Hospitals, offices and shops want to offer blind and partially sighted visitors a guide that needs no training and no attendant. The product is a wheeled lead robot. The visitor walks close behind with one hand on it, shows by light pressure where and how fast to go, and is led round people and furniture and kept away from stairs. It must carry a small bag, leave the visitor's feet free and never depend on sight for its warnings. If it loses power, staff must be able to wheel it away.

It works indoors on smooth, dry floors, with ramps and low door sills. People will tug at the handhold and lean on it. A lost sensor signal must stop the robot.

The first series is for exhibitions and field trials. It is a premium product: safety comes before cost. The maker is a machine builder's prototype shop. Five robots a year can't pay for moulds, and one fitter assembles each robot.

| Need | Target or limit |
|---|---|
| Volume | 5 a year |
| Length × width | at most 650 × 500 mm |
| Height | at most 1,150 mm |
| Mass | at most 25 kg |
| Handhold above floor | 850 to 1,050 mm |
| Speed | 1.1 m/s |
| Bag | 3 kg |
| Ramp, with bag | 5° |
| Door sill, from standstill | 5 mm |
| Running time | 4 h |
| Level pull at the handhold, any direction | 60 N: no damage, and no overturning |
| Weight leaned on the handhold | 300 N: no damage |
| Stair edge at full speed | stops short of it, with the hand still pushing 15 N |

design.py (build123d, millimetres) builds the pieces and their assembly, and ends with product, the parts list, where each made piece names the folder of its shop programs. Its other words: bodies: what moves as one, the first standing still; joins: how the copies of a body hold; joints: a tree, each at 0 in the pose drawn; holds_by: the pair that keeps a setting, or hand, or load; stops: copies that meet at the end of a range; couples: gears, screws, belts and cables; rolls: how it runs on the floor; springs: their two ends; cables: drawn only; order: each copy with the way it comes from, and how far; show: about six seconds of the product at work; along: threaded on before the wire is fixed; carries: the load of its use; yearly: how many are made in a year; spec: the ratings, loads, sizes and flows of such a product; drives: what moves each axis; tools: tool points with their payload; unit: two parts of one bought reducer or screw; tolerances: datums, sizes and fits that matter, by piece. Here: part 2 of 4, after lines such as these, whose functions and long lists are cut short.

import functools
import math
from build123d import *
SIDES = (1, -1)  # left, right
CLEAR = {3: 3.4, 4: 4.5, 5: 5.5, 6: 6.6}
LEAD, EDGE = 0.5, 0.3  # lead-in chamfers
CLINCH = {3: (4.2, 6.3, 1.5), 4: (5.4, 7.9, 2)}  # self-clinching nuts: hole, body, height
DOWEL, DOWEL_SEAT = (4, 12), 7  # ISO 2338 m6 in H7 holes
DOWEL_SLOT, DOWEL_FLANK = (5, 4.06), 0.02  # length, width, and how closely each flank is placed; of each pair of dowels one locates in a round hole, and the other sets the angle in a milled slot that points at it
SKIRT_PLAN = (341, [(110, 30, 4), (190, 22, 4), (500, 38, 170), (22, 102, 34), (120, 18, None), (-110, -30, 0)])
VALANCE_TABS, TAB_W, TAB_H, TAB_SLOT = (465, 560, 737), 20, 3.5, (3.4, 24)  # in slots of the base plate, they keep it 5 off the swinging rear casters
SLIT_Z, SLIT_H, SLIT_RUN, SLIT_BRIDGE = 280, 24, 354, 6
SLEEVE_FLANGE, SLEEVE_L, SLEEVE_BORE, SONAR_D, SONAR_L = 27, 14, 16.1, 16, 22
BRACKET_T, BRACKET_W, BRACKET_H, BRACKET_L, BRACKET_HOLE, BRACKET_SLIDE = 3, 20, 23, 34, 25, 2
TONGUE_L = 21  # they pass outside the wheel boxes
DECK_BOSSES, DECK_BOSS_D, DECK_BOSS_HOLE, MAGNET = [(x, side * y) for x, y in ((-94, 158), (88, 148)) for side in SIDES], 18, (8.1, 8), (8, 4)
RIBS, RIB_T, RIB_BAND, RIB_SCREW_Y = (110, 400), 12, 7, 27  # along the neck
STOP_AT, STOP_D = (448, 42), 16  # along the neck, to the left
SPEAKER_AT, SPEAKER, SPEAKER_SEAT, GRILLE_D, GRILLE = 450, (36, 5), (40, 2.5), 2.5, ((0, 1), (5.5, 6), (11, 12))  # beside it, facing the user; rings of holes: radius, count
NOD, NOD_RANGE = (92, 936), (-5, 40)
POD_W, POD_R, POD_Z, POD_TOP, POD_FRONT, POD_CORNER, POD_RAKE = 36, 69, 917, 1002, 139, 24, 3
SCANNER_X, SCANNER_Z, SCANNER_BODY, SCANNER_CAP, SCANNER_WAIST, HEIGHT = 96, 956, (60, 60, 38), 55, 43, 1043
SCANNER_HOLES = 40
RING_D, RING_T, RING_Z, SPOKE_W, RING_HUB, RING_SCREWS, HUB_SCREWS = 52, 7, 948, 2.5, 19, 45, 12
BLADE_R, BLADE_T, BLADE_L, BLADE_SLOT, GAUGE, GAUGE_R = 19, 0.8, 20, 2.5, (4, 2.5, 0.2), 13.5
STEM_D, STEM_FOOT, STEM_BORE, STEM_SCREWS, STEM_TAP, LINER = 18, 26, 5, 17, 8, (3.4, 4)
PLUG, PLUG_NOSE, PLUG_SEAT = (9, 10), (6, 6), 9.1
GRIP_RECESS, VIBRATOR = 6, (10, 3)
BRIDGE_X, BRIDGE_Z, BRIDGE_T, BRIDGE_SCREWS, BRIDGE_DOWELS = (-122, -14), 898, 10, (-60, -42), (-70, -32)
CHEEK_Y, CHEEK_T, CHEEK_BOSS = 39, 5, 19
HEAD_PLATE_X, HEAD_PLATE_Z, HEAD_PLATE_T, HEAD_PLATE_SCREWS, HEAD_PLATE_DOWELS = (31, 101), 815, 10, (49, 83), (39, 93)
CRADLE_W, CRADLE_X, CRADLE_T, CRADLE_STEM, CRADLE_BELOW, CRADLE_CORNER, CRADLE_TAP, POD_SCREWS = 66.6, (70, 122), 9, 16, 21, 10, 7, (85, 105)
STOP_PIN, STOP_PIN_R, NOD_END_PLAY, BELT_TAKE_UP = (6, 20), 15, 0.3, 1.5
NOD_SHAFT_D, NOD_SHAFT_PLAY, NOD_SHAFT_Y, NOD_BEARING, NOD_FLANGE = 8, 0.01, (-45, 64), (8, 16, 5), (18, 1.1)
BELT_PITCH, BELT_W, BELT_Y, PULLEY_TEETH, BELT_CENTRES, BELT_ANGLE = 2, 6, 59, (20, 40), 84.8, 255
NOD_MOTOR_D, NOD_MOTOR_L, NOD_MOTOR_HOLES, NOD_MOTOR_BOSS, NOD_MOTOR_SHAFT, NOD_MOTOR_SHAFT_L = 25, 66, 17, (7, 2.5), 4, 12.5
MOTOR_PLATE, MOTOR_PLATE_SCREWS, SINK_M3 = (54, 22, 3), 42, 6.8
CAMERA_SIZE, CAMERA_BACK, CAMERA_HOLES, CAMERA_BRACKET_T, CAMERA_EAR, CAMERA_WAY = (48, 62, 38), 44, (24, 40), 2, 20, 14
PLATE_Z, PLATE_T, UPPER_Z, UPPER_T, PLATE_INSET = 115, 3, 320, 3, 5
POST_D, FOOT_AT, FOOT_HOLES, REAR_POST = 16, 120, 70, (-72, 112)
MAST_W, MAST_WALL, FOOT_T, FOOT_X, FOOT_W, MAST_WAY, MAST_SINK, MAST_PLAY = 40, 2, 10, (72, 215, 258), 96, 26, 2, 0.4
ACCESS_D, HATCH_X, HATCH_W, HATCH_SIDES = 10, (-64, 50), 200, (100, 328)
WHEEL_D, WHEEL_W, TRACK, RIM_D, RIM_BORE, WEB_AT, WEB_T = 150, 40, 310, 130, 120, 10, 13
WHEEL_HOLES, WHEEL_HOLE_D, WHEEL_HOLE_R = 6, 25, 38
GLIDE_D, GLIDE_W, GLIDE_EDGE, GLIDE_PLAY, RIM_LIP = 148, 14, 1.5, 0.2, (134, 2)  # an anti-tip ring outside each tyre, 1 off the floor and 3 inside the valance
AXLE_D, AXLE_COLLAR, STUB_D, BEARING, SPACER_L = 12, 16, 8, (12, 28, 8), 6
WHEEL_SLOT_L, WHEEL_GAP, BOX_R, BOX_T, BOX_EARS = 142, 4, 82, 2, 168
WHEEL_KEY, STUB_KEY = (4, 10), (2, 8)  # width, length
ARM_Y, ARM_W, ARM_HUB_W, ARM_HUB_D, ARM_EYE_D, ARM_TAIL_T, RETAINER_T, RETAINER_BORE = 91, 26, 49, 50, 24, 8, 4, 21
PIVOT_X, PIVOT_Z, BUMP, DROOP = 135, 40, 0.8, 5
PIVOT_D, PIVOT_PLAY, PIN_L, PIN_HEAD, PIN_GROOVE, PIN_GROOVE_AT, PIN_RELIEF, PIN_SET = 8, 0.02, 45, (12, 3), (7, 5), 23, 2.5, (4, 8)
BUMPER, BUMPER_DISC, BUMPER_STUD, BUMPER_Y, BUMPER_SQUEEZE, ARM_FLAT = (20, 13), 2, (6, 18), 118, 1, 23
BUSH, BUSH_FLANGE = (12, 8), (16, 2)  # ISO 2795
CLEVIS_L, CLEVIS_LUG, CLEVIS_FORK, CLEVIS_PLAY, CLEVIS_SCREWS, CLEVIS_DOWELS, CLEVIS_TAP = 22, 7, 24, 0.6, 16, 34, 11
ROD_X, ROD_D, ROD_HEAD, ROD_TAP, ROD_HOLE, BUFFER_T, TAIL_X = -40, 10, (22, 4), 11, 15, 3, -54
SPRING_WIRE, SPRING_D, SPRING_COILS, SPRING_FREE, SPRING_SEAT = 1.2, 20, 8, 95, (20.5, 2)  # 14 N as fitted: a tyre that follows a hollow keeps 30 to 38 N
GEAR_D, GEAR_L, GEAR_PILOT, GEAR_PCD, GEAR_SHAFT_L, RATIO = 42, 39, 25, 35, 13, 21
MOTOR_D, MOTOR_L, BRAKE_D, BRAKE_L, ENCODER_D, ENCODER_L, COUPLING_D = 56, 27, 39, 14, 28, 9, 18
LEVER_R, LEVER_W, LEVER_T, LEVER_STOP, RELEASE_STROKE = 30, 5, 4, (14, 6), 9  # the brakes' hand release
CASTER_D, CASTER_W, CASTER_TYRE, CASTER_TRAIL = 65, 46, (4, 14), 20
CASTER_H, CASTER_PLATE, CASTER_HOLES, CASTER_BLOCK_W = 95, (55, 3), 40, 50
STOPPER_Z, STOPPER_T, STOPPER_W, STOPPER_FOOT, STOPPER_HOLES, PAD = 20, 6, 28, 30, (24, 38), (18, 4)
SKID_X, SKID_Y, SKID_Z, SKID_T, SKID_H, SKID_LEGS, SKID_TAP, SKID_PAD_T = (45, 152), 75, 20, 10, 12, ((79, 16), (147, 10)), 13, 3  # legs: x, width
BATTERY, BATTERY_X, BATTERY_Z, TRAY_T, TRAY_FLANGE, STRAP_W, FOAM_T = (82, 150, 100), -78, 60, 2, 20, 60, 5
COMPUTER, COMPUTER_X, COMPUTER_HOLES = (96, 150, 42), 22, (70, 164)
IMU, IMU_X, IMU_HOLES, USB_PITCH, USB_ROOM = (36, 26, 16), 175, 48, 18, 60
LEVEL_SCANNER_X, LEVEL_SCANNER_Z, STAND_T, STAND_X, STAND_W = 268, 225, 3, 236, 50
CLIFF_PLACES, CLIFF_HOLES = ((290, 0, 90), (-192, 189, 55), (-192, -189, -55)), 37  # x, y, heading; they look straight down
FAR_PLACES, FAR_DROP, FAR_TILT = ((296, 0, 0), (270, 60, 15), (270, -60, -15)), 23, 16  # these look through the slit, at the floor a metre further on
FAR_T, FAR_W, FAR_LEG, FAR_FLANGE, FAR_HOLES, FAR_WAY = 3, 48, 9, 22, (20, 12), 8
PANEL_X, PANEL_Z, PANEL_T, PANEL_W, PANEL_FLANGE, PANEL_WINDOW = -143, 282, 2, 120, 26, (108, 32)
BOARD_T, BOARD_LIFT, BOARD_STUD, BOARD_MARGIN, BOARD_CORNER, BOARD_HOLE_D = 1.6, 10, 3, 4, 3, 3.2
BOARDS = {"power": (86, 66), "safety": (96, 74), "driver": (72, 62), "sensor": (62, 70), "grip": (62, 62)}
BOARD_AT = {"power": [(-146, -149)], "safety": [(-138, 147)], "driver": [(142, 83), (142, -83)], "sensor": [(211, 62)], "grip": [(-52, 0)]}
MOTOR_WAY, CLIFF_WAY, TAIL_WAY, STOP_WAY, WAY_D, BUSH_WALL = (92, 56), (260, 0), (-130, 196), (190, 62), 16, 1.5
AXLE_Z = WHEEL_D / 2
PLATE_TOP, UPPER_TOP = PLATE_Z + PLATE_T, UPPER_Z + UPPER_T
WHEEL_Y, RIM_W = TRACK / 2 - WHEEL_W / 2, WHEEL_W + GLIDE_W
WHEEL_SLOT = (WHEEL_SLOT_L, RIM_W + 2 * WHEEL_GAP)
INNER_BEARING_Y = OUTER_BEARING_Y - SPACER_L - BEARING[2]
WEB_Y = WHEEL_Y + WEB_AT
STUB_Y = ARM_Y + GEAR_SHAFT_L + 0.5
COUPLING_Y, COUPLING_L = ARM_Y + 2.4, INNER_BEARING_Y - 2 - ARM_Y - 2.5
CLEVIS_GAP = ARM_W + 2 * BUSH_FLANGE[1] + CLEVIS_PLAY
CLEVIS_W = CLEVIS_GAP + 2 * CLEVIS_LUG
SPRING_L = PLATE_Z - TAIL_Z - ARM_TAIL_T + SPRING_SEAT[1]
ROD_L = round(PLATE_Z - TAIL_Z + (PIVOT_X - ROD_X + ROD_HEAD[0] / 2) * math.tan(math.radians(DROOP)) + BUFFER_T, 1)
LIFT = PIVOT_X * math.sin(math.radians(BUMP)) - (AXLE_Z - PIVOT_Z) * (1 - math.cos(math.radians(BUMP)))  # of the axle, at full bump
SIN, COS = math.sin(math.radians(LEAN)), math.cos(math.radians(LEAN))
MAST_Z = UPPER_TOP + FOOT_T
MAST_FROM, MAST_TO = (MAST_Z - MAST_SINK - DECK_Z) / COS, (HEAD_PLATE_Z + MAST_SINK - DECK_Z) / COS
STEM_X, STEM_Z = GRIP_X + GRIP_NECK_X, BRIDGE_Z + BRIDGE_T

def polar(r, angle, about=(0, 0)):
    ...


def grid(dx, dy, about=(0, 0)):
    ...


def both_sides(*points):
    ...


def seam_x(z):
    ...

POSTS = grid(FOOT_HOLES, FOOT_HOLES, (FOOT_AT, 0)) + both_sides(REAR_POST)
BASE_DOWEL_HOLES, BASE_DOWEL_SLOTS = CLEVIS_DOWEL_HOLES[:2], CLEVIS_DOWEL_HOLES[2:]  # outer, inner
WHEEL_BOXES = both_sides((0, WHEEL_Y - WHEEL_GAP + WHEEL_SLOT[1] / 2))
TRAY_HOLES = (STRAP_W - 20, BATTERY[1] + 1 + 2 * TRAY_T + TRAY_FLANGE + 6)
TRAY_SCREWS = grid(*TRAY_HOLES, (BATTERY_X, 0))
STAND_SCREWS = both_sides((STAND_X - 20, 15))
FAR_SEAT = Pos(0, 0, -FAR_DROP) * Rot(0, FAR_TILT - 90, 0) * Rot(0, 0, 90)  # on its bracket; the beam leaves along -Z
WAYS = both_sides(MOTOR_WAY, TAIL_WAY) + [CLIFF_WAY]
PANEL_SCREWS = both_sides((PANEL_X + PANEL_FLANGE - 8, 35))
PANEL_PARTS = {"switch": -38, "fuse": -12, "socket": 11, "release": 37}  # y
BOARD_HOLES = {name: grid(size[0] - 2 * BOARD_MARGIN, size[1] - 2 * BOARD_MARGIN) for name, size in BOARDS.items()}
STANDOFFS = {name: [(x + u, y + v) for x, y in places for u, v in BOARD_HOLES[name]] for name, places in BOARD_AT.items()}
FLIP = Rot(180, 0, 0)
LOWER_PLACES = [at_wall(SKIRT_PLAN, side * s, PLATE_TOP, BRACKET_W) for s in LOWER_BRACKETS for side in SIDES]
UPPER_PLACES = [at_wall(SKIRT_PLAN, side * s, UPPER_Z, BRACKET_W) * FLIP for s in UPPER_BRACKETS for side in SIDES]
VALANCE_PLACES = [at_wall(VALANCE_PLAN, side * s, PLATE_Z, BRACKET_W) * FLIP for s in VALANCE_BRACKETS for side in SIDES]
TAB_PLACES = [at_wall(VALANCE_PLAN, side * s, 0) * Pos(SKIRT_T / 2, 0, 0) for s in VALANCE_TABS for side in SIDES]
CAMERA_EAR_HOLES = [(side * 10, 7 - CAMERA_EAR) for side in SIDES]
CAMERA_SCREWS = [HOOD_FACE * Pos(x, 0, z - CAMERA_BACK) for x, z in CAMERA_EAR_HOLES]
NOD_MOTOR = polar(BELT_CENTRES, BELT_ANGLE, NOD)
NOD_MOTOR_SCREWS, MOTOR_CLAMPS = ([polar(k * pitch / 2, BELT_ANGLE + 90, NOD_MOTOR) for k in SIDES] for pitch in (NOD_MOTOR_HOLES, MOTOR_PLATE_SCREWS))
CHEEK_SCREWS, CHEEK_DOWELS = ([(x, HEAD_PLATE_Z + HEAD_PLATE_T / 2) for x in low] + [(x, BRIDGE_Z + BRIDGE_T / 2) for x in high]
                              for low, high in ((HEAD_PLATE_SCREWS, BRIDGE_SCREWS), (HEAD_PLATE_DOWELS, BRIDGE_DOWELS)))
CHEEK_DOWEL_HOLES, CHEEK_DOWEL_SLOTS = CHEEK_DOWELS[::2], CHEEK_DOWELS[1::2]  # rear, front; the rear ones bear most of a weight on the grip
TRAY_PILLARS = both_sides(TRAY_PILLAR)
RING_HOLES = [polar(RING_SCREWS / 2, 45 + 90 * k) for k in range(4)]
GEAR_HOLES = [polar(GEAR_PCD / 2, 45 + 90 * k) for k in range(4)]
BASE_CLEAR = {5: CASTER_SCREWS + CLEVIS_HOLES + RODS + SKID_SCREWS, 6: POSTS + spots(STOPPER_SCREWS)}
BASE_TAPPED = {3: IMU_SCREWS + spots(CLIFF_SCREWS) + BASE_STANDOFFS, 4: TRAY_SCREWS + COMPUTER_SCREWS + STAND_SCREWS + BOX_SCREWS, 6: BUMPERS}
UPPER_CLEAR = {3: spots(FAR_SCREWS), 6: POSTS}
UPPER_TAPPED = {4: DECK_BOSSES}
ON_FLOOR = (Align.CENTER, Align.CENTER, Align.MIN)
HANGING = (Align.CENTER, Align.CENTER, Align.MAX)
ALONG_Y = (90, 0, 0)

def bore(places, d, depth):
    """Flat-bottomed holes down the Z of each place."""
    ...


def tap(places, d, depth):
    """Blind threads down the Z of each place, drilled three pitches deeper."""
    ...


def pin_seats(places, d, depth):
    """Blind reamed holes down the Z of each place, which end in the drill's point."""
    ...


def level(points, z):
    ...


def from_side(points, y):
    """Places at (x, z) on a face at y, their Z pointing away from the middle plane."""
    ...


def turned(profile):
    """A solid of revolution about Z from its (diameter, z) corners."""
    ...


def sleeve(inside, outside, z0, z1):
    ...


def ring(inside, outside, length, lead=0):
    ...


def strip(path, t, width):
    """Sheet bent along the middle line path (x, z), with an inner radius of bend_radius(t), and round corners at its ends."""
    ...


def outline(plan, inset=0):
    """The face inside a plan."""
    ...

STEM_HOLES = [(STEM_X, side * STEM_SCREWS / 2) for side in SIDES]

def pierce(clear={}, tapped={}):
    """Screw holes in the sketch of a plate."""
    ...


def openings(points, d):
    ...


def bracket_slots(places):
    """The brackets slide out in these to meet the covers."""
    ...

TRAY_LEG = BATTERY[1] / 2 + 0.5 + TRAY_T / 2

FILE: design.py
def make_base_plate():
    """Of steel: thin, stiff, and low down it steadies the robot."""
    with BuildPart() as part:
        with BuildSketch():
            add(outline(SKIRT_PLAN, PLATE_INSET))
            with Locations(WHEEL_BOXES):
                RectangleRounded(*WHEEL_SLOT, 5, mode=Mode.SUBTRACT)
            with Locations((BATTERY_X, 0)):
                RectangleRounded(BATTERY[0] + 1, 2 * TRAY_LEG + 7, 3, mode=Mode.SUBTRACT)
            bracket_slots(LOWER_PLACES + VALANCE_PLACES)
            with Locations(TAB_PLACES):
                RectangleRounded(*TAB_SLOT, 1, mode=Mode.SUBTRACT)
            openings(BASE_DOWEL_HOLES, DOWEL[0])
            with Locations(BASE_DOWEL_SLOTS):
                SlotOverall(*DOWEL_SLOT, rotation=90, mode=Mode.SUBTRACT)
            openings(WAYS, WAY_D)
            pierce(BASE_CLEAR, BASE_TAPPED)
        extrude(amount=PLATE_T)
    return part.part


def make_upper_plate():
    with BuildPart() as part:
        with BuildSketch():
            add(outline(SKIRT_PLAN, PLATE_INSET))
            with Locations((sum(HATCH_X) / 2, 0)):  # the battery lifts out through the hatch
                RectangleRounded(HATCH_X[1] - HATCH_X[0], HATCH_W, 5, mode=Mode.SUBTRACT)
            RectangleRounded(*HATCH_SIDES, 15, mode=Mode.SUBTRACT)
            openings([p for p in TRAY_SCREWS if p[0] < HATCH_X[0]], ACCESS_D)
            with Locations(both_sides((-150, 140))):
                RectangleRounded(70, 66, 15, mode=Mode.SUBTRACT)
            openings([(seam_x(MAST_Z), 0)], MAST_WAY + 6)
            openings(PANEL_SCREWS, CLINCH[4][0])
            openings([STOP_WAY], WAY_D)
            bracket_slots(UPPER_PLACES)
            pierce(UPPER_CLEAR, UPPER_TAPPED)
        extrude(amount=UPPER_T)
    return part.part


def make_wheel_box():
    """Shuts the tyre off from the boards."""
    centre, width = AXLE_Z + LIFT - PLATE_TOP, WHEEL_SLOT[1]
    with BuildPart() as part:
        with BuildSketch():
            RectangleRounded(BOX_EARS + 10, width + 2 * BOX_T, 4)
            pierce({4: [(k * BOX_EARS / 2, 0) for k in SIDES]})
        extrude(amount=BOX_T + 1)
        with Locations((0, 0, centre)):
            Cylinder(BOX_R + BOX_T, width + 2 * BOX_T, rotation=ALONG_Y)
            Cylinder(BOX_R, width, rotation=ALONG_Y, mode=Mode.SUBTRACT)
        split(bisect_by=Plane.XY)
    return part.part


POST_L, POST_TAP = UPPER_Z - PLATE_TOP, 16


def make_post():
    with BuildPart() as part:
        Cylinder(POST_D / 2, POST_L, align=ON_FLOOR)
        chamfer(part.edges().filter_by(GeomType.CIRCLE), LEAD)
        tap([Pos(0, 0, POST_L), FLIP], 6, POST_TAP)
    return part.part


BRACKET_PATH = [(-BRACKET_L, BRACKET_T / 2), (-BRACKET_T / 2, BRACKET_T / 2), (-BRACKET_T / 2, BRACKET_H)]
TONGUE_PATH = [(-TONGUE_L, BRACKET_T / 2), *BRACKET_PATH[1:]]


def make_cover_tongue():
    with BuildPart() as part:
        add(strip(TONGUE_PATH, BRACKET_T, BRACKET_W))
    return part.part


def make_cover_bracket():
    with BuildPart() as part:
        add(strip(BRACKET_PATH, BRACKET_T, BRACKET_W))
        bore([Pos(-BRACKET_HOLE, 0, BRACKET_T)], CLINCH[4][0], BRACKET_T)
    return part.part


MAST_POCKET = (round((MAST_W + MAST_SINK * SIN) / COS + MAST_PLAY, 1), MAST_W + MAST_PLAY, MAST_WALL + 0.2)


def mast_pocket(z, middle):
    """Locates the mast's end for welding: from z in the plate, where the mast's axis passes the height middle."""
    with BuildSketch(Plane.XY.offset(z)) as pocket:
        with Locations((seam_x(middle), 0)):
            RectangleRounded(*MAST_POCKET)
    return extrude(pocket.sketch, MAST_SINK, mode=Mode.PRIVATE)


def make_mast_foot():
    rear, shoulder, front = FOOT_X
    with BuildPart() as part:
        with BuildSketch() as plan:
            half = [(rear, FOOT_W / 2), (shoulder, FOOT_W / 2), (front, MAST_W / 2 + 9)]
            Polygon(*[(x, -y) for x, y in half], *half[::-1], align=None)
            fillet(plan.vertices(), 6)
            openings([(seam_x(MAST_Z), 0)], MAST_WAY)
            pierce({6: POSTS[:4]})
        extrude(amount=FOOT_T)
        add(mast_pocket(FOOT_T - MAST_SINK, MAST_Z - MAST_SINK / 2), mode=Mode.SUBTRACT)
    return part.part


def make_mast():
    """Square tube along X, mitred to stand on its foot."""
    with BuildPart() as part:
        with BuildSketch(Plane.YZ.offset(MAST_FROM - 20)):
            RectangleRounded(MAST_W, MAST_W, MAST_WALL + 0.5)
            RectangleRounded(MAST_W - 2 * MAST_WALL, MAST_W - 2 * MAST_WALL, 0.5, mode=Mode.SUBTRACT)
        extrude(amount=MAST_TO - MAST_FROM + 40)
        split(bisect_by=Plane((MAST_FROM, 0, 0), z_dir=(COS, 0, SIN)))
        split(bisect_by=Plane((MAST_TO, 0, 0), z_dir=(COS, 0, SIN)), keep=Keep.BOTTOM)
        bore([Pos(u, 0, MAST_W / 2) for u in RIBS], CLEAR[5], MAST_WALL)
        bore([Pos(u, 0, -MAST_W / 2) * FLIP for u in RIBS], ACCESS_D, MAST_WALL)
    return part.part


EDGE_TAP = 9


def make_head_plate():
    with BuildPart() as part:
        with BuildSketch():
            with Locations((sum(HEAD_PLATE_X) / 2, 0)):
                RectangleRounded(HEAD_PLATE_X[1] - HEAD_PLATE_X[0], 2 * CHEEK_Y, 3)
            openings([(seam_x(HEAD_PLATE_Z), 0)], MAST_WAY)
        extrude(amount=HEAD_PLATE_T)
        add(mast_pocket(0, HEAD_PLATE_Z + MAST_SINK / 2), mode=Mode.SUBTRACT)
        for side in SIDES:
            pin_seats(from_side([(x, HEAD_PLATE_T / 2) for x in HEAD_PLATE_DOWELS], side * CHEEK_Y), DOWEL[0], DOWEL_SEAT)
            tap(from_side([(x, HEAD_PLATE_T / 2) for x in HEAD_PLATE_SCREWS], side * CHEEK_Y), 4, EDGE_TAP)
    return part.part


CHEEK_CAMERA_HOLES = [(place.position.X, place.position.Z) for place in CAMERA_SCREWS]


def make_cheek():
    """Side plate of the head, in the robot's x and z: it carries the nod bearing, the camera and the grip's bridge."""
    with BuildPart() as part:
        with BuildSketch() as side:
            top, tail = STEM_Z + 4, BRIDGE_DOWELS[0] - 8
            Polygon((33, HEAD_PLATE_Z - 2), (104, HEAD_PLATE_Z - 2), (146, 868), polar(CHEEK_BOSS, 26, NOD), polar(CHEEK_BOSS, 138, NOD), (46, top), (tail, top), (tail, BRIDGE_Z - 4), (-16, 888), (10, 870), (24, 845), align=None)
            fillet([v for v in side.vertices() if v.Y < NOD[1]], 5)
            with Locations(NOD):
                Circle(CHEEK_BOSS)
            openings([NOD], NOD_BEARING[1])
            SlotArc(Edge.make_circle(STOP_PIN_R, Plane(NOD), 270 - NOD_RANGE[1], 270 - NOD_RANGE[0]), STOP_PIN[0] + 0.3, mode=Mode.SUBTRACT)  # ends the nod
            with Locations(NOD_MOTOR):  # the motor slides to tension the belt
                SlotCenterToCenter(2 * BELT_TAKE_UP, NOD_MOTOR_D + 1, rotation=BELT_ANGLE, mode=Mode.SUBTRACT)
            openings(CHEEK_DOWEL_HOLES, DOWEL[0])
            with Locations(CHEEK_DOWEL_SLOTS):
                SlotOverall(*DOWEL_SLOT, mode=Mode.SUBTRACT)
            pierce({3: CHEEK_CAMERA_HOLES, 4: CHEEK_SCREWS}, {4: MOTOR_CLAMPS})
        extrude(amount=CHEEK_T)
    return part.part


MOTOR_PLATE_HOLES = [(k * NOD_MOTOR_HOLES / 2, 0) for k in SIDES]


def make_motor_plate():
    """Carries the nod motor. Its two clamp screws stand clear of pulley and belt."""
    with BuildPart() as part:
        with BuildSketch():
            RectangleRounded(*MOTOR_PLATE[:2], 4)
            openings([(0, 0)], NOD_MOTOR_BOSS[0] + 0.2)
            with Locations([(k * MOTOR_PLATE_SCREWS / 2, 0) for k in SIDES]):
                SlotCenterToCenter(2 * BELT_TAKE_UP, CLEAR[4], rotation=90, mode=Mode.SUBTRACT)
        extrude(amount=MOTOR_PLATE[2])
        with Locations(level(MOTOR_PLATE_HOLES, MOTOR_PLATE[2])):
            CounterSinkHole(CLEAR[3] / 2, SINK_M3 / 2, MOTOR_PLATE[2], 90)
    return part.part


def make_grip_bridge():
    rear, front = BRIDGE_X
    with BuildPart() as part:
        with BuildSketch() as plan:
            half = [(rear, 18), (rear + 34, CHEEK_Y), (front, CHEEK_Y)]
            Polygon(*[(x, -y) for x, y in half], *half[::-1], align=None)
            fillet(plan.vertices(), 4)
            with Locations(BOARD_AT["grip"]):
                RectangleRounded(50, 34, 8, mode=Mode.SUBTRACT)
            openings([(STEM_X, 0)], PLUG_SEAT)
            pierce({4: STEM_HOLES}, {3: STANDOFFS["grip"], 4: TRAY_PILLARS})
        extrude(amount=BRIDGE_T)
        for side in SIDES:
            pin_seats(from_side([(x, BRIDGE_T / 2) for x in BRIDGE_DOWELS], side * CHEEK_Y), DOWEL[0], DOWEL_SEAT)
            tap(from_side([(x, BRIDGE_T / 2) for x in BRIDGE_SCREWS], side * CHEEK_Y), 4, EDGE_TAP)
    return part.part


STEM_L, STEM_FOOT_L = RING_Z - STEM_Z, 14
STEM = [(STEM_D - 2 * LEAD, STEM_L), (STEM_D, STEM_L - LEAD), (STEM_D, STEM_FOOT_L + 4), (STEM_FOOT, STEM_FOOT_L), (STEM_FOOT, 0)]
HUB_HOLES = [(side * HUB_SCREWS / 2, 0) for side in SIDES]


def make_grip_stem():
    """The plug in its foot centres it on the bridge, and connects the gauges as the grip goes down."""
    with BuildPart() as part:
        add(turned([(STEM_BORE, STEM_L), *STEM, (STEM_BORE, 0)]))
        tap(level(HUB_HOLES, STEM_L), 3, STEM_TAP)
        tap([Pos(0, y, 0) * FLIP for _, y in STEM_HOLES], 4, STEM_TAP)
        bore([FLIP], PLUG_SEAT, PLUG[1])
    return part.part


BLADE_SLOTS = [[polar(k * (BLADE_L - BLADE_SLOT) / 2, angle + 90, polar(BLADE_R + BLADE_T + BLADE_SLOT / 2, angle)) for k in SIDES] for angle in range(0, 360, 90)]


def make_flexure():
    """A cross of four spokes that bear 300 N, each ending in a thin blade. The blades give along their spokes, so a level push
    bends the two spokes across it. The gauges lie on the spokes' flanks at half height, where weight and tilt leave no strain."""
    with BuildPart() as part:
        with BuildSketch():
            Circle(RING_D / 2)
            with BuildSketch(mode=Mode.SUBTRACT) as windows:
                for angle in (0, 90):
                    Rectangle(2 * BLADE_R, BLADE_L, rotation=angle)
                Circle(RING_HUB / 2, mode=Mode.SUBTRACT)
                for angle in (0, 90):
                    Rectangle(RING_D, SPOKE_W, rotation=angle, mode=Mode.SUBTRACT)
                fillet(windows.vertices(), 2.2)
            with PolarLocations(BLADE_R + BLADE_T + BLADE_SLOT / 2, 4):
                SlotOverall(BLADE_L, BLADE_SLOT, rotation=90, mode=Mode.SUBTRACT)
            openings([(0, 0)], LINER[1])
            pierce({3: RING_HOLES + HUB_HOLES})
        extrude(amount=RING_T)
    return part.part


CRADLE_TOP = SCANNER_Z - NOD[1]
SCANNER_SCREWS = grid(SCANNER_HOLES, SCANNER_HOLES, (SCANNER_X - NOD[0], 0))
CRADLE_SET_Y, CRADLE_SET_SINK, SHAFT_FLAT = 12, 11, 0.5
STOP_PIN_SEAT = (STOP_PIN[0] + 0.03, STOP_PIN[1] / 2)


def make_cradle():
    """Carries the head's scanner; the nod axis is its Y."""
    with BuildPart() as part:
        with BuildSketch(Plane.XZ) as side:
            with Locations((sum(CRADLE_X) / 2 - NOD[0], CRADLE_TOP - CRADLE_T / 2)):
                Rectangle(CRADLE_X[1] - CRADLE_X[0], CRADLE_T)
            with Locations((0, (CRADLE_TOP - CRADLE_BELOW) / 2)):
                Rectangle(CRADLE_STEM, CRADLE_TOP + CRADLE_BELOW)
            fillet([v for v in side.vertices() if abs(v.X) < CRADLE_STEM / 2 + 1 and 0 < v.Y < CRADLE_TOP - 1], 2)
            Circle(NOD_SHAFT_D / 2, mode=Mode.SUBTRACT)
        extrude(amount=CRADLE_W / 2, both=True)
        fillet(part.edges().filter_by(Axis.Z).group_by(Axis.X)[-1], CRADLE_CORNER)
        bore(level(SCANNER_SCREWS, CRADLE_TOP), CLEAR[3], CRADLE_T)
        for d, depth in ((4, CRADLE_BELOW), (CLEAR[4], CRADLE_SET_SINK)):
            bore([Pos(0, side * CRADLE_SET_Y, -CRADLE_BELOW) * FLIP for side in SIDES], d, depth)
        for side in SIDES:
            pin_seats(from_side([(0, -STOP_PIN_R)], side * CRADLE_W / 2), *STOP_PIN_SEAT)
            tap(from_side([(x - NOD[0], CRADLE_TOP - CRADLE_T / 2) for x in POD_SCREWS], side * CRADLE_W / 2), 3, CRADLE_TAP)
    return part.part


NOD_SHAFT_L = NOD_SHAFT_Y[1] - NOD_SHAFT_Y[0]
NOD_FLATS = [(-CRADLE_SET_Y - 5 - NOD_SHAFT_Y[0], CRADLE_SET_Y + 5 - NOD_SHAFT_Y[0]), (NOD_SHAFT_L - 17, NOD_SHAFT_L + 10)]


def make_nod_shaft():
    with BuildPart() as part:
        Cylinder((NOD_SHAFT_D - NOD_SHAFT_PLAY) / 2, NOD_SHAFT_L, align=ON_FLOOR)
        chamfer(part.edges().filter_by(GeomType.CIRCLE), LEAD)
        for start, end in NOD_FLATS:  # for the set screws
            with Locations((0, NOD_SHAFT_D - SHAFT_FLAT, start)):
                Box(NOD_SHAFT_D, NOD_SHAFT_D, end - start, align=ON_FLOOR, mode=Mode.SUBTRACT)
    return part.part


NOD_SPACER = (NOD_SHAFT_D + 0.1, 10.4, CHEEK_Y - NOD_FLANGE[1] - CRADLE_W / 2 - NOD_END_PLAY / 2)


def make_nod_spacer():
    return ring(*NOD_SPACER)


CAMERA_PATH = [(side * (CHEEK_Y - CAMERA_BRACKET_T / 2), z) for side, z in ((-1, -CAMERA_EAR), (-1, -CAMERA_BRACKET_T / 2), (1, -CAMERA_BRACKET_T / 2), (1, -CAMERA_EAR))]
CAMERA_BRACKET_W = 36

def make_camera_bracket():
    with BuildPart() as part:
        add(strip(CAMERA_PATH, CAMERA_BRACKET_T, CAMERA_BRACKET_W))
        bore(level(grid(*CAMERA_HOLES[::-1]), 0), CLEAR[3], CAMERA_BRACKET_T)
        bore([Pos()], CAMERA_WAY, CAMERA_BRACKET_T)
        bore([Pos(CHEEK_Y, y, z) * Rot(0, 90, 0) for y, z in CAMERA_EAR_HOLES], CLINCH[3][0], 2 * CHEEK_Y)
    return part.part


def hat(flange_z, crown_z):
    reach = TRAY_HOLES[1] / 2 + 8
    return [(-reach, flange_z), (-TRAY_LEG, flange_z), (-TRAY_LEG, crown_z), (TRAY_LEG, crown_z), (TRAY_LEG, flange_z), (reach, flange_z)]


FOAM_SQUEEZE = 1.5
TRAY_PATH = hat(TRAY_T / 2, BATTERY_Z - PLATE_TOP - TRAY_T / 2)
STRAP_PATH = hat(TRAY_T / 2, BATTERY_Z + BATTERY[2] + FOAM_T - FOAM_SQUEEZE - PLATE_TOP - TRAY_T / 2)


def battery_hat(path):
    with BuildPart() as part:
        add(strip(path, TRAY_T, STRAP_W))
        bore(level(grid(*TRAY_HOLES[::-1]), TRAY_T), CLEAR[4], TRAY_T)
    return part.part


def make_battery_tray():
    return battery_hat(TRAY_PATH)


def make_battery_strap():
    return battery_hat(STRAP_PATH)


def make_battery_pad():
    with BuildPart() as part:
        with BuildSketch():
            RectangleRounded(STRAP_W - 10, BATTERY[1] - 30, 4)
        extrude(amount=FOAM_T)
    return part.part


STAND_TOP = LEVEL_SCANNER_Z - PLATE_TOP
STAND_PATH = [(STAND_X - 29, STAND_T / 2), (STAND_X, STAND_T / 2), (STAND_X, STAND_TOP - STAND_T / 2), (LEVEL_SCANNER_X + 27, STAND_TOP - STAND_T / 2)]
LEVEL_SCANNER_SCREWS = grid(SCANNER_HOLES - 10, SCANNER_HOLES - 10, (LEVEL_SCANNER_X, 0))


def make_scanner_stand():
    with BuildPart() as part:
        add(strip(STAND_PATH, STAND_T, STAND_W))
        bore(level(STAND_SCREWS, STAND_T), CLEAR[4], STAND_T)
        bore(level(LEVEL_SCANNER_SCREWS, STAND_TOP), CLEAR[3], STAND_T)
    return part.part


FAR_MIDDLE = polar(FAR_T / 2, 180 - FAR_TILT, (0, -FAR_DROP))  # of the sheet, behind the sensor
FAR_BEND = polar((-FAR_T / 2 - FAR_MIDDLE[1]) / math.cos(math.radians(FAR_TILT)), 90 - FAR_TILT, FAR_MIDDLE)
FAR_PATH = [polar(-FAR_LEG, 90 - FAR_TILT, FAR_MIDDLE), FAR_BEND, (FAR_BEND[0] + FAR_FLANGE, FAR_BEND[1])]
FAR_SENSOR_HOLES = [FAR_SEAT * Pos(k * CLIFF_HOLES / 2, 0, FAR_T) for k in SIDES]


def make_cliff_bracket():
    """Hangs under the upper plate, and keeps its sensor above the level scanner's beam."""
    with BuildPart() as part:
        add(strip(FAR_PATH, FAR_T, FAR_W))
        bore(level(both_sides(FAR_HOLES), 0) + FAR_SENSOR_HOLES, 3, FAR_T)
        bore([FAR_SEAT * Pos(0, 0, FAR_T)], FAR_WAY, FAR_T)
    return part.part


PANEL_PATH = [(PANEL_X, PANEL_Z - 22 - UPPER_Z), (PANEL_X, -PANEL_T / 2), (PANEL_X + PANEL_FLANGE, -PANEL_T / 2)]
# thread, its pitch, head's diameter and height, length behind the panel
PANEL_UNITS = {"switch": (19, 1, 23, 5, 38), "fuse": (14, 1, 17, 9, 42), "socket": (12, 1, 16, 3, 20), "release": (14, 1, 18, 3, 44), "stop": (STOP_D, 1, 22, 9, 34)}


def at_panel(name):
    return Pos(PANEL_X - PANEL_T / 2, PANEL_PARTS[name], PANEL_Z) * Rot(0, -90, 0)


def make_switch_panel():
    with BuildPart() as part:
        add(strip(PANEL_PATH, PANEL_T, PANEL_W))
        bore(level(PANEL_SCREWS, 0), CLEAR[4], PANEL_T)
        for name in PANEL_PARTS:
            bore([Pos(0, 0, -UPPER_Z) * at_panel(name)], PANEL_UNITS[name][0] + 0.3, PANEL_T)
    return part.part


def board(name):
    with BuildPart() as part:
        with BuildSketch():
            RectangleRounded(*BOARDS[name], BOARD_CORNER)
            openings(BOARD_HOLES[name], BOARD_HOLE_D)
        extrude(amount=BOARD_T)
    return part.part


def make_power_board():
    return board("power")


def make_safety_board():
    return board("safety")


def make_driver_board():
    return board("driver")


def make_sensor_board():
    return board("sensor")


def make_grip_board():
    return board("grip")


# ---------------------------------------------------------------- drives, with Z outward along the axle

BEARING_DEPTH = ARM_Y + ARM_HUB_W - INNER_BEARING_Y


ARM_EYE = (PIVOT_X, AXLE_Z - PIVOT_Z)
ARM_TAIL_TOP = ARM_HUB_D / 2 - ARM_TAIL_T


def make_swing_arm():
    """The left arm; its Y points down."""
    slope, tangent = math.degrees(math.atan2(ARM_EYE[1], ARM_EYE[0])), math.degrees(math.acos((ARM_HUB_D - ARM_EYE_D) / 2 / math.hypot(*ARM_EYE)))
    hub, eye = ([polar(d / 2, slope + k * tangent, at) for k in (-1, 1)] for d, at in ((ARM_HUB_D, (0, 0)), (ARM_EYE_D, ARM_EYE)))
    with BuildPart() as part:
        with BuildSketch() as side:
            Circle(ARM_HUB_D / 2)
            Polygon(hub[0], *eye, hub[1], align=None)
            with Locations(ARM_EYE):
                Circle(ARM_EYE_D / 2)
            with Locations((0, ARM_TAIL_TOP)):
                Rectangle(-TAIL_X, ARM_TAIL_T, align=(Align.MAX, Align.MIN))
            fillet([v for v in side.vertices() if TAIL_X + 1 < v.X < -1 and v.Y > 0 and abs(v.Y - ARM_TAIL_TOP) < 0.01], 8.5)
        extrude(amount=ARM_W)
        Cylinder(ARM_HUB_D / 2, ARM_HUB_W, align=ON_FLOOR)
        split(bisect_by=Plane.XZ.offset(ARM_FLAT), keep=Keep.BOTTOM)  # for the bumper
        bore([Pos(0, 0, ARM_HUB_W)], GEAR_PILOT, ARM_HUB_W)
        bore([Pos(0, 0, ARM_HUB_W)], BEARING[1], BEARING_DEPTH)
        chamfer(part.edges().filter_by(GeomType.CIRCLE).filter_by(lambda e: abs(e.radius - BEARING[1] / 2) < 0.01).sort_by(Axis.Z)[-1], EDGE)
        bore(level(GEAR_HOLES, ARM_HUB_W), CLEAR[4], ARM_HUB_W)
        bore([Pos(*ARM_EYE, ARM_W)], PIVOT_D, ARM_W)
        bore(from_side([(PIVOT_X, ARM_W / 2)], ARM_EYE[1] + ARM_EYE_D / 2), PIN_SET[0], ARM_EYE_D / 2)
        bore(from_side([(ROD_X, ARM_W / 2)], ARM_HUB_D / 2), ROD_HOLE, ARM_TAIL_T)
        bore([from_side([(ROD_X, ARM_W / 2)], ARM_TAIL_TOP + SPRING_SEAT[1])[0]], SPRING_SEAT[0], ARM_TAIL_T)
    return part.part


def make_right_swing_arm():
    return mirror(make_swing_arm(), Plane.XZ)


RETAINER, RETAINER_SINK = (RETAINER_BORE, ARM_HUB_D - 1, RETAINER_T), 9


def make_retainer():
    with BuildPart() as part:
        add(ring(*RETAINER))
        with Locations(level(GEAR_HOLES, RETAINER_T)):
            CounterSinkHole(CLEAR[4] / 2, RETAINER_SINK / 2, RETAINER_T, 90)
    return part.part


AXLE_L, AXLE_TAP, AXLE_SEAT = WEB_Y + WEB_T - 0.5 - STUB_Y, 12, AXLE_D + 0.01  # the bearings' seat is k6
AXLE = [(d, y - STUB_Y) for d, y in (
    (AXLE_D - 1, STUB_Y + AXLE_L), (AXLE_D - 0.03, STUB_Y + AXLE_L - LEAD), (AXLE_D - 0.03, WEB_Y - SPACER_L), (AXLE_SEAT, WEB_Y - SPACER_L - LEAD), (AXLE_SEAT, INNER_BEARING_Y),
    (AXLE_COLLAR, INNER_BEARING_Y), (AXLE_COLLAR, INNER_BEARING_Y - 2), (STUB_D - 0.03, INNER_BEARING_Y - 2), (STUB_D - 0.03, STUB_Y + LEAD), (STUB_D - 1, STUB_Y))]
# DIN 6885 keys: width, length, middle along the axle, floor from the axis
KEYS = [(*WHEEL_KEY, WEB_Y + WEB_T / 2 - 0.5 - STUB_Y, AXLE_D / 2 - 2.5), (*STUB_KEY, 5, STUB_D / 2 - 1.2)]


def make_axle():
    with BuildPart() as part:
        add(turned([(0, AXLE_L), *AXLE, (0, 0)]))
        tap([Pos(0, 0, AXLE_L)], 5, AXLE_TAP)
        for width, length, z, floor in KEYS:
            with BuildSketch(Plane.YZ.offset(floor)):
                with Locations((0, z)):
                    SlotOverall(length, width, rotation=90)
            extrude(amount=width, mode=Mode.SUBTRACT)
    return part.part


AXLE_SPACER = (AXLE_D + 0.1, AXLE_COLLAR, SPACER_L)


def make_axle_spacer():
    return ring(*AXLE_SPACER)


COUPLING_KEYWAY, WHEEL_KEYWAY = STUB_D / 2 + 1, AXLE_D / 2 + 1.8


def make_coupling():
    with BuildPart() as part:
        add(ring(STUB_D, COUPLING_D, COUPLING_L, EDGE))
        Box(COUPLING_KEYWAY, STUB_KEY[0], COUPLING_L, align=(Align.MIN, Align.CENTER, Align.MIN), mode=Mode.SUBTRACT)
    return part.part


WHEEL_LIGHTS = [polar(WHEEL_HOLE_R, 30 + 360 / WHEEL_HOLES * k) for k in range(WHEEL_HOLES)]
RIM = [(RIM_D - 2 * EDGE, 0), (RIM_D, EDGE), (RIM_D, RIM_W - RIM_LIP[1]), (RIM_LIP[0], RIM_W - RIM_LIP[1]), (RIM_LIP[0], RIM_W - EDGE), (RIM_LIP[0] - 2 * EDGE, RIM_W)]


def make_wheel():
    """Glide ring and tyre go on from the inner side, up to its lip."""
    with BuildPart() as part:
        add(turned([(AXLE_D, 0), *RIM, (AXLE_D, RIM_W)]))
        bore([FLIP], RIM_BORE, WEB_AT)
        bore([Pos(0, 0, RIM_W)], RIM_BORE, RIM_W - WEB_AT - WEB_T)
        chamfer(part.edges().filter_by(GeomType.CIRCLE).group_by(SortBy.RADIUS)[0].sort_by(Axis.Z)[0], EDGE)
        bore(level(WHEEL_LIGHTS, RIM_W), WHEEL_HOLE_D, RIM_W)
        Box(WHEEL_KEYWAY, WHEEL_KEY[0], RIM_W, align=(Align.MIN, Align.CENTER, Align.MIN), mode=Mode.SUBTRACT)
    return part.part


GLIDE_BORE, GLIDE_REBATE, GLIDE_SEAT = RIM_D + GLIDE_PLAY, RIM_LIP[0] + 2 * GLIDE_PLAY, GLIDE_W - RIM_LIP[1]
GLIDE_OUTSIDE = [(GLIDE_D - 2 * GLIDE_EDGE, GLIDE_W), (GLIDE_D, GLIDE_W - GLIDE_EDGE), (GLIDE_D, 0)]
GLIDE_INSIDE = [(GLIDE_REBATE, GLIDE_W), (GLIDE_REBATE, GLIDE_SEAT), (GLIDE_BORE + 2 * LEAD, GLIDE_SEAT), (GLIDE_BORE, GLIDE_SEAT - LEAD), (GLIDE_BORE, 0)]


def make_glide_ring():
    """Shut in between the rim's lip and the bonded tyre. Pulled over sideways, the robot comes down on its edge, which lifts
    the tyre off the floor: it slides after the hand instead of tripping over the tyre, and drops back when let go."""
    with BuildPart() as part:
        add(turned([*GLIDE_INSIDE, *GLIDE_OUTSIDE[::-1]]))
    return part.part


CLEVIS_H, CLEVIS_BELOW = PLATE_Z - PIVOT_Z, 11


def make_clevis():
    """The pivot is its Y."""
    with BuildPart() as part:
        with BuildSketch(Plane.YZ) as front:
            with Locations((0, -CLEVIS_BELOW)):
                Rectangle(CLEVIS_W, CLEVIS_BELOW + CLEVIS_H, align=(Align.CENTER, Align.MIN))
                Rectangle(CLEVIS_GAP, CLEVIS_BELOW + CLEVIS_FORK, align=(Align.CENTER, Align.MIN), mode=Mode.SUBTRACT)
            fillet(front.vertices().group_by(Axis.Y)[1], 5.5)
        extrude(amount=CLEVIS_L / 2, both=True)
        bore(from_side([(0, 0)], CLEVIS_W / 2), BUSH[0], CLEVIS_W)
        pin_seats(level(both_sides((0, CLEVIS_DOWELS / 2)), CLEVIS_H), DOWEL[0], DOWEL_SEAT)
        tap(level(both_sides((0, CLEVIS_SCREWS / 2)), CLEVIS_H), 5, CLEVIS_TAP)
    return part.part


PIN_D = PIVOT_D - PIVOT_PLAY
PIN_GROOVES = [(0, PIN_RELIEF), (PIN_GROOVE_AT - PIN_GROOVE[1] / 2, PIN_GROOVE_AT + PIN_GROOVE[1] / 2)]  # for the grinding wheel, and for the set screw


def make_pivot_pin():
    """Each arm has its own. It slips in up to its head, is locked in the arm's eye by a set screw, and turns in the bushes."""
    with BuildPart() as part:
        Cylinder(PIN_D / 2, PIN_L, align=ON_FLOOR)
        chamfer(part.edges().filter_by(GeomType.CIRCLE).sort_by(Axis.Z)[-1], LEAD)
        for start, end in PIN_GROOVES:
            add(sleeve(PIN_GROOVE[0], PIN_HEAD[0], start, end), mode=Mode.SUBTRACT)
        Cylinder(PIN_HEAD[0] / 2, PIN_HEAD[1], align=HANGING)
    return part.part


ROD = [(ROD_D - 2 * LEAD, 0), (ROD_D, -LEAD), (ROD_D, -ROD_L), (ROD_HEAD[0], -ROD_L), (ROD_HEAD[0], -ROD_L - ROD_HEAD[1])]


def make_guide_rod():
    with BuildPart() as part:
        add(turned([(0, 0), *ROD, (0, ROD[-1][1])]))
        tap([Pos()], 5, ROD_TAP)
    return part.part


def make_buffer():
    return ring(ROD_D, ROD_HEAD[0], BUFFER_T)


def make_spring():
    return ring(SPRING_D - 2 * SPRING_WIRE, SPRING_D, SPRING_L)


CASTER_BLOCK_T, CASTER_BLOCK_BORE = PLATE_Z - CASTER_H, 25


def make_caster_block():
    """Tapped through: it stays on the base plate, and the caster is changed from below."""
    with BuildPart() as part:
        Box(CASTER_BLOCK_W, CASTER_BLOCK_W, CASTER_BLOCK_T, align=ON_FLOOR)
        Hole(CASTER_BLOCK_BORE / 2)
        bore(level(grid(CASTER_HOLES, CASTER_HOLES), CASTER_BLOCK_T), 5, CASTER_BLOCK_T)
    return part.part


STOPPER_DROP = STOPPER_Z + PAD[1] - PLATE_Z
STOPPER_PATH = [(-STOPPER_FOOT, STOPPER_DROP + STOPPER_T / 2), (0, STOPPER_DROP + STOPPER_T / 2), (0, -STOPPER_T / 2), (STOPPER_HOLES[1] + 10, -STOPPER_T / 2)]


def make_stopper():
    """A skid that lands on the edge if a wheel runs over it."""
    with BuildPart() as part:
        add(strip(STOPPER_PATH, STOPPER_T, STOPPER_W))
        bore([Pos(x, 0, 0) for x in STOPPER_HOLES], 6, STOPPER_T)
    return part.part


def make_stopper_pad():
    with BuildPart() as part:
        Cylinder(PAD[0] / 2, PAD[1], align=HANGING)
    return part.part


def make_skid():
    """In the robot's x and z. Its runner reaches back to the centre of mass, and takes the robot when the front casters drop over an edge."""
    with BuildPart() as part:
        with BuildSketch() as side:
            with Locations((SKID_X[0], SKID_Z)):
                Rectangle(SKID_X[1] - SKID_X[0], SKID_H, align=Align.MIN)
            for x, width in SKID_LEGS:
                with Locations((x, SKID_Z)):
                    Rectangle(width, PLATE_Z - SKID_Z, align=(Align.CENTER, Align.MIN))
            fillet([v for v in side.vertices() if v.Y < SKID_Z + SKID_H + 1], 4)
        extrude(amount=SKID_T)
        tap(from_side([(x, SKID_T / 2) for x, _ in SKID_LEGS], PLATE_Z), 5, SKID_TAP)
    return part.part


def make_skid_pad():
    with BuildPart() as part:
        with BuildSketch():
            RectangleRounded(SKID_X[1] - SKID_X[0] - 8, SKID_T, 2)
        extrude(amount=SKID_PAD_T)
    return part.part


# ---------------------------------------------------------------- bought parts

def socket(across, z, depth):
    with BuildSketch(Plane.XY.offset(z)) as hexagon:
        RegularPolygon(across / 2, 6, major_radius=False)
    return extrude(hexagon.sketch, -depth, mode=Mode.PRIVATE)


@functools.cache
def screw(standard, d, length):
    shank = [(d, -length + 0.1 * d), (0.8 * d, -length), (0, -length)]
    if standard == "ISO4762":
        head = {3: 5.5, 4: 7, 5: 8.5, 6: 10}[d]
        return turned([(0, d), (0.9 * head, d), (head, 0.9 * d), (head, 0), (d, 0), *shank]) - socket({3: 2.5, 4: 3, 5: 4, 6: 5}[d], d, 0.55 * d)
    if standard == "ISO7380":
        return turned([(0, 0.55 * d), (0.9 * d, 0.55 * d), (1.55 * d, 0.33 * d), (1.9 * d, 0.08 * d), (1.9 * d, 0), (d, 0), *shank]) - socket({3: 2, 4: 2.5, 5: 3}[d], 0.55 * d, 0.33 * d)
    if standard == "ISO10642":
        return turned([(0, 0), (2.24 * d, 0), (d, -0.62 * d), *shank]) - socket({3: 2, 4: 2.5}[d], 0, 0.45 * d)
    return turned([(0, 0), (d, 0), *shank]) - socket(d / 2, 0, 0.4 * d)


def nut(d, across, height):
    return socket(across, height, height) - ring(0, d, height)


def make_bumper():
    return turned([(0, 0), (BUMPER[0] - 2, 0), (BUMPER[0], 1), BUMPER, (0, BUMPER[1])])


def make_bumper_stud():
    """The steel disc on which the bumper's rubber is vulcanised, with its stud."""
    d, length = BUMPER_STUD
    return turned([(0, -BUMPER_DISC), (BUMPER[0], -BUMPER_DISC), (BUMPER[0], 0), (d, 0), (d, length - LEAD), (d - 2 * LEAD, length), (0, length)]) - socket(d / 2, length, d / 2)


def make_strain_gauge():
    with BuildPart() as part:
        Box(*GAUGE, align=ON_FLOOR)
    return part.part


def insert(d, length):
    return sleeve(d, d + 1, -length, 0)


def clinch_nut(d):
    hole, body, height = CLINCH[d]
    return turned([(d, height), (body, height), (body, 0), (hole, 0), (hole, -0.9), (d, -0.9)])


def dowel(d, length):
    return turned([(0, 0), (0.8 * d, 0), (d, 0.1 * d), (d, length - 0.1 * d), (0.8 * d, length), (0, length)])


def make_board_spacer():
    """Hexagon spacer with an M3 stud below and an M3 thread above."""
    with BuildPart() as part:
        add(socket(5.5, BOARD_LIFT, BOARD_LIFT))
        Cylinder(1.5, BOARD_STUD, align=HANGING)
        bore([Pos(0, 0, BOARD_LIFT)], 3, 7)
    return part.part


def cable_bush(d, t):
    """Lines a hole of diameter d in a plate t thick."""
    clear = d - 2 * BUSH_WALL
    return turned([(clear, 0.5), (clear + 2, 1.5), (d + 3, 1.5), (d + 3, 0), (d, 0), (d, -t - 1), (clear + 2, -t - 2), (clear, -t - 1)])


def make_magnet():
    d, height = MAGNET
    return turned([(0, 0), (d - 0.4, 0), (d, 0.2), (d, height - 0.2), (d - 0.4, height), (0, height)])


def make_grip_plug():
    return turned([(0, PLUG[1]), PLUG, (PLUG[0], 0), (PLUG_NOSE[0], 0), (PLUG_NOSE[0], LEAD - PLUG_NOSE[1]), (PLUG_NOSE[0] - 2 * LEAD, -PLUG_NOSE[1]), (0, -PLUG_NOSE[1])])


def make_grip_socket():
    d, depth = PLUG_NOSE[0] + 0.05, PLUG_NOSE[1] + 0.5
    return turned([(0, -depth), (d, -depth), (d, -LEAD), (d + 2 * LEAD, 0), (PLUG[0], 0), (PLUG[0], -PLUG[1]), (0, -PLUG[1])])


def key(width, length):
    with BuildPart() as part:
        with BuildSketch(Plane.YZ):
            SlotOverall(length, width, rotation=90)
        extrude(amount=width)
    return part.part


def make_bush():
    bore_d, end = PIVOT_D + 0.02, BUSH_FLANGE[1] - BUSH[1]
    return turned([(bore_d, BUSH_FLANGE[1]), BUSH_FLANGE, (BUSH_FLANGE[0], 0), (BUSH[0] + 0.04, 0), (BUSH[0] + 0.04, end), (bore_d, end)])  # s7 outside


def tyre(inside, outside, width, shoulder):
    with BuildPart() as part:
        add(ring(inside, outside, width))
        fillet(part.edges().filter_by(GeomType.CIRCLE).group_by(SortBy.RADIUS)[-1], shoulder)
    return part.part


# The gearmotor, with Z 0 at its mounting face
MOTOR_Z, BRAKE_Z, ENCODER_Z = -GEAR_L - MOTOR_L, -GEAR_L - MOTOR_L - BRAKE_L, -GEAR_L - MOTOR_L - BRAKE_L - ENCODER_L


def make_gearhead_case():
    with BuildPart() as part:
        add(turned([(STUB_D + 0.05, 2), (GEAR_PILOT - 0.6, 2), (GEAR_PILOT - 0.02, 1.7), (GEAR_PILOT - 0.02, 0), (GEAR_D, 0), (GEAR_D, -GEAR_L), (8, -GEAR_L), (8, 3 - GEAR_L), (GEAR_D - 8, 3 - GEAR_L), (GEAR_D - 8, -12), (STUB_D + 0.05, -12)]))
        bore(level(GEAR_HOLES, 0), 4, 10)
    return part.part


def make_gearhead_output():
    with BuildPart() as part:
        add(turned([(0, GEAR_SHAFT_L), (STUB_D - 1, GEAR_SHAFT_L), (STUB_D - 0.02, GEAR_SHAFT_L - LEAD), (STUB_D - 0.02, -12.1), (GEAR_D - 9, -12.1), (GEAR_D - 9, 3.2 - GEAR_L), (8, 3.2 - GEAR_L), (8, 11 - GEAR_L), (0, 11 - GEAR_L)]))
        add(Pos(KEYS[1][3], 0, GEAR_SHAFT_L - 5.5) * key(*STUB_KEY))
    return part.part


def make_motor_stator():
    return turned([(5.05, -GEAR_L), (MOTOR_D, -GEAR_L), (MOTOR_D, MOTOR_Z + 1), (MOTOR_D - 2, MOTOR_Z), (5.05, MOTOR_Z), (5.05, MOTOR_Z + 5), (31, MOTOR_Z + 5), (31, -GEAR_L - 5), (5.05, -GEAR_L - 5)])


def make_motor_rotor():
    """Shaft with its sun pinion, magnet ring, brake disc and code wheel."""
    steps = [(7, 10 - GEAR_L, 1 - GEAR_L), (30, -GEAR_L - 5.1, MOTOR_Z + 5.1), (28, MOTOR_Z - 2, MOTOR_Z - 4), (20, BRAKE_Z - 4, BRAKE_Z - 5)]
    return turned([(0, steps[0][1]), *(p for d, a, b in steps for p in ((5, a), (d, a), (d, b), (5, b))), (0, steps[-1][2])])


LEVER_Z = MOTOR_Z - BRAKE_L / 2 - 2


def make_brake():
    """It has a groove for its release lever, and a stop for the cable's sheath on either hand."""
    groove = [(BRAKE_D, LEVER_Z + LEVER_T / 2 + 0.05), (BRAKE_D - 6, LEVER_Z + LEVER_T / 2 + 0.05), (BRAKE_D - 6, LEVER_Z - LEVER_T / 2 - 0.05), (BRAKE_D, LEVER_Z - LEVER_T / 2 - 0.05)]
    with BuildPart() as part:
        add(turned([(29, MOTOR_Z), (BRAKE_D, MOTOR_Z), *groove, (BRAKE_D, BRAKE_Z), (6, BRAKE_Z), (6, MOTOR_Z - 4.2), (29, MOTOR_Z - 4.2)]))
        with Locations([(k * (LEVER_STOP[0] + LEVER_STOP[1] / 2), 0, LEVER_Z) for k in SIDES]):
            Box(LEVER_STOP[1], LEVER_R + 3, LEVER_T + 4, align=(Align.CENTER, Align.MIN, Align.CENTER))
        add(sleeve(BRAKE_D - 6, BRAKE_D + 1, groove[2][1], groove[1][1]), mode=Mode.SUBTRACT)
        add(sleeve(0, 29, MOTOR_Z - 4.2, MOTOR_Z), mode=Mode.SUBTRACT)
        bore([Pos(sum(LEVER_STOP), LEVER_R, LEVER_Z) * Rot(0, 90, 0)], 2, 2 * sum(LEVER_STOP))  # for the wire
    return part.part


def make_brake_lever():
    """Its cams lift the brake's armature when it is turned."""
    with BuildPart() as part:
        with BuildSketch(Plane.XY.offset(LEVER_Z)):
            Circle(BRAKE_D / 2)
            Rectangle(LEVER_W, LEVER_R + 3, align=(Align.CENTER, Align.MIN))
            Circle((BRAKE_D - 5.9) / 2, mode=Mode.SUBTRACT)
        extrude(amount=LEVER_T / 2, both=True)
    return part.part


def make_encoder():
    return turned([(22, BRAKE_Z), (ENCODER_D, BRAKE_Z), (ENCODER_D, ENCODER_Z), (0, ENCODER_Z), (0, ENCODER_Z + 2), (22, ENCODER_Z + 2)])


CASTER_HEAD = (38, CASTER_D + 3, CASTER_H - 9)  # diameter, from, to


def make_caster_plate():
    with BuildPart() as part:
        with BuildSketch(Plane.XY.offset(CASTER_H)):
            RectangleRounded(CASTER_PLATE[0], CASTER_PLATE[0], 6)
            pierce({5: grid(CASTER_HOLES, CASTER_HOLES)})
        extrude(amount=-CASTER_PLATE[1])
        add(turned([(0, CASTER_H - 1), (34, CASTER_H - 1), (34, CASTER_HEAD[2]), (12, CASTER_HEAD[2]), (12, CASTER_HEAD[1] + 7), (18, CASTER_HEAD[1] + 7), (18, CASTER_HEAD[1] + 4), (0, CASTER_HEAD[1] + 4)]))
    return part.part


CASTER_WEB = CASTER_W - 2 * CASTER_TYRE[1]


def make_caster_body():
    d, low, high = CASTER_HEAD
    with BuildPart() as part:
        with BuildSketch(Plane.XZ):
            with Locations((-CASTER_TRAIL, CASTER_D / 2)):
                Circle(CASTER_D / 2 - 8)
            Polygon((-CASTER_TRAIL - 20, CASTER_D / 2 + 14), (2, CASTER_D / 2 - 10), (16, low + 1), (-16, low + 1), align=None)
            openings([(-CASTER_TRAIL, CASTER_D / 2)], 8.1)
        extrude(amount=CASTER_WEB / 2 - 0.1, both=True)
        add(turned([(0, low), (d, low), (d, high - 0.05), (12.1, high - 0.05), (12.1, low + 7.05), (18.1, low + 7.05), (18.1, low + 3.9), (0, low + 3.9)]))
    return part.part


def make_caster_wheels():
    """Two dished discs on one axle."""
    rim, face = CASTER_D - 2 * CASTER_TYRE[0], CASTER_W / 2
    half = [(0, face), (rim - 22, face), (rim - 18, face - 2), (rim - 10, face - 2), (rim - 7, face), (rim, face), (rim, CASTER_WEB / 2), (8, CASTER_WEB / 2)]
    return turned(half + [(d, -z) for d, z in half[::-1]])


def make_sonar():
    return turned([(0, 0), (SONAR_D - 4, 0), (SONAR_D - 3, 1), (SONAR_D, 1), (SONAR_D, 1 - SONAR_L), (0, 1 - SONAR_L)])


def make_speaker():
    d, height = SPEAKER
    return turned([(0, 1), (d - 6, 1), (d - 4, 0), (d, 0), (d, height - 2), (d / 2, height - 2), (d / 2, height), (0, height)])


def make_vibrator():
    with BuildPart() as part:
        Cylinder(VIBRATOR[0] / 2, VIBRATOR[1], align=ON_FLOOR)
    return part.part


def make_head_scanner():
    """2D laser scanner of the 60 mm class."""
    top, body, collar = HEIGHT - SCANNER_Z, SCANNER_BODY[2], POD_TOP - SCANNER_Z
    with BuildPart() as part:
        with BuildSketch():
            RectangleRounded(*SCANNER_BODY[:2], 13)
        extrude(amount=body)
        add(turned([(0, body), (SCANNER_CAP, body), (SCANNER_CAP, collar - 1), (SCANNER_WAIST - 1, collar - 1), (SCANNER_WAIST + 1, top - 16), (SCANNER_CAP - 2, top - 15), (SCANNER_CAP, top - 13), (SCANNER_CAP, top - 2), (SCANNER_CAP - 3, top), (0, top)]))
        bore([place * FLIP for place in level(grid(SCANNER_HOLES, SCANNER_HOLES), 0)], 3, 8)
    return part.part


def make_level_scanner():
    """2D laser scanner of the 50 mm class; its beam leaves at the height of the slit."""
    beam = SLIT_Z - LEVEL_SCANNER_Z
    with BuildPart() as part:
        with BuildSketch():
            RectangleRounded(50, 50, 5)
        extrude(amount=beam - 14)
        add(turned([(0, beam - 14), (42, beam - 14), (38, beam + 12), (34, beam + 15), (0, beam + 15)]))
        bore([Pos(x - LEVEL_SCANNER_X, y, 0) * FLIP for x, y in LEVEL_SCANNER_SCREWS], 3, 7)
    return part.part


def make_camera():
    with BuildPart() as part:
        with BuildSketch():
            RectangleRounded(*CAMERA_SIZE[:2], 4)
        extrude(amount=CAMERA_SIZE[2])
        Cylinder(9, CAMERA_SIZE[2] + 2, align=ON_FLOOR)
        bore([place * FLIP for place in level(grid(*CAMERA_HOLES), 0)], 3, 6)
    return part.part


def range_sensor(depth):
    with BuildPart() as part:
        with BuildSketch():
            SlotCenterToCenter(CLIFF_HOLES, 7.5)
            openings([(k * CLIFF_HOLES / 2, 0) for k in SIDES], 3.2)
        extrude(amount=-1.5)
        Box(29.5, 13, depth - 2, align=HANGING)
        with Locations([(k * 10, 0, 2 - depth) for k in SIDES]):
            Cylinder(3.5, 2, align=HANGING)
    return part.part


def flanged_box(size, flange, holes, d):
    with BuildPart() as part:
        with BuildSketch():
            RectangleRounded(*flange, 4)
            openings(holes, d)
        extrude(amount=2)
        with BuildSketch():
            RectangleRounded(*size[:2], 3)
        extrude(amount=size[2])
    return part.part


def make_computer():
    with BuildPart() as part:
        add(flanged_box(COMPUTER, (COMPUTER[0], COMPUTER_HOLES[1] + 14), grid(*COMPUTER_HOLES), CLEAR[4]))
        with Locations((0, 0, COMPUTER[2])), GridLocations(1, 10, 1, 14):
            Box(COMPUTER[0], 6, 16, mode=Mode.SUBTRACT)
    return part.part


def make_imu():
    return flanged_box(IMU, (IMU_HOLES + 8, IMU[1]), [(k * IMU_HOLES / 2, 0) for k in SIDES], CLEAR[3])


def make_battery():
    with BuildPart() as part:
        Box(*BATTERY, align=ON_FLOOR)
        fillet(part.edges(), 4)
    return part.part


def panel_unit(name):
    d, _, head, height, length = PANEL_UNITS[name]
    cap = [(0, height + 11), (24, height + 9), (30, height + 5), (30, height)] if name == "stop" else [(0, height)]
    return turned([*cap, (head - 2, height), (head, height - 1), (head, 0), (d, 0), (d, -12), (d - 2, -12), (d - 2, -length), (0, -length)])
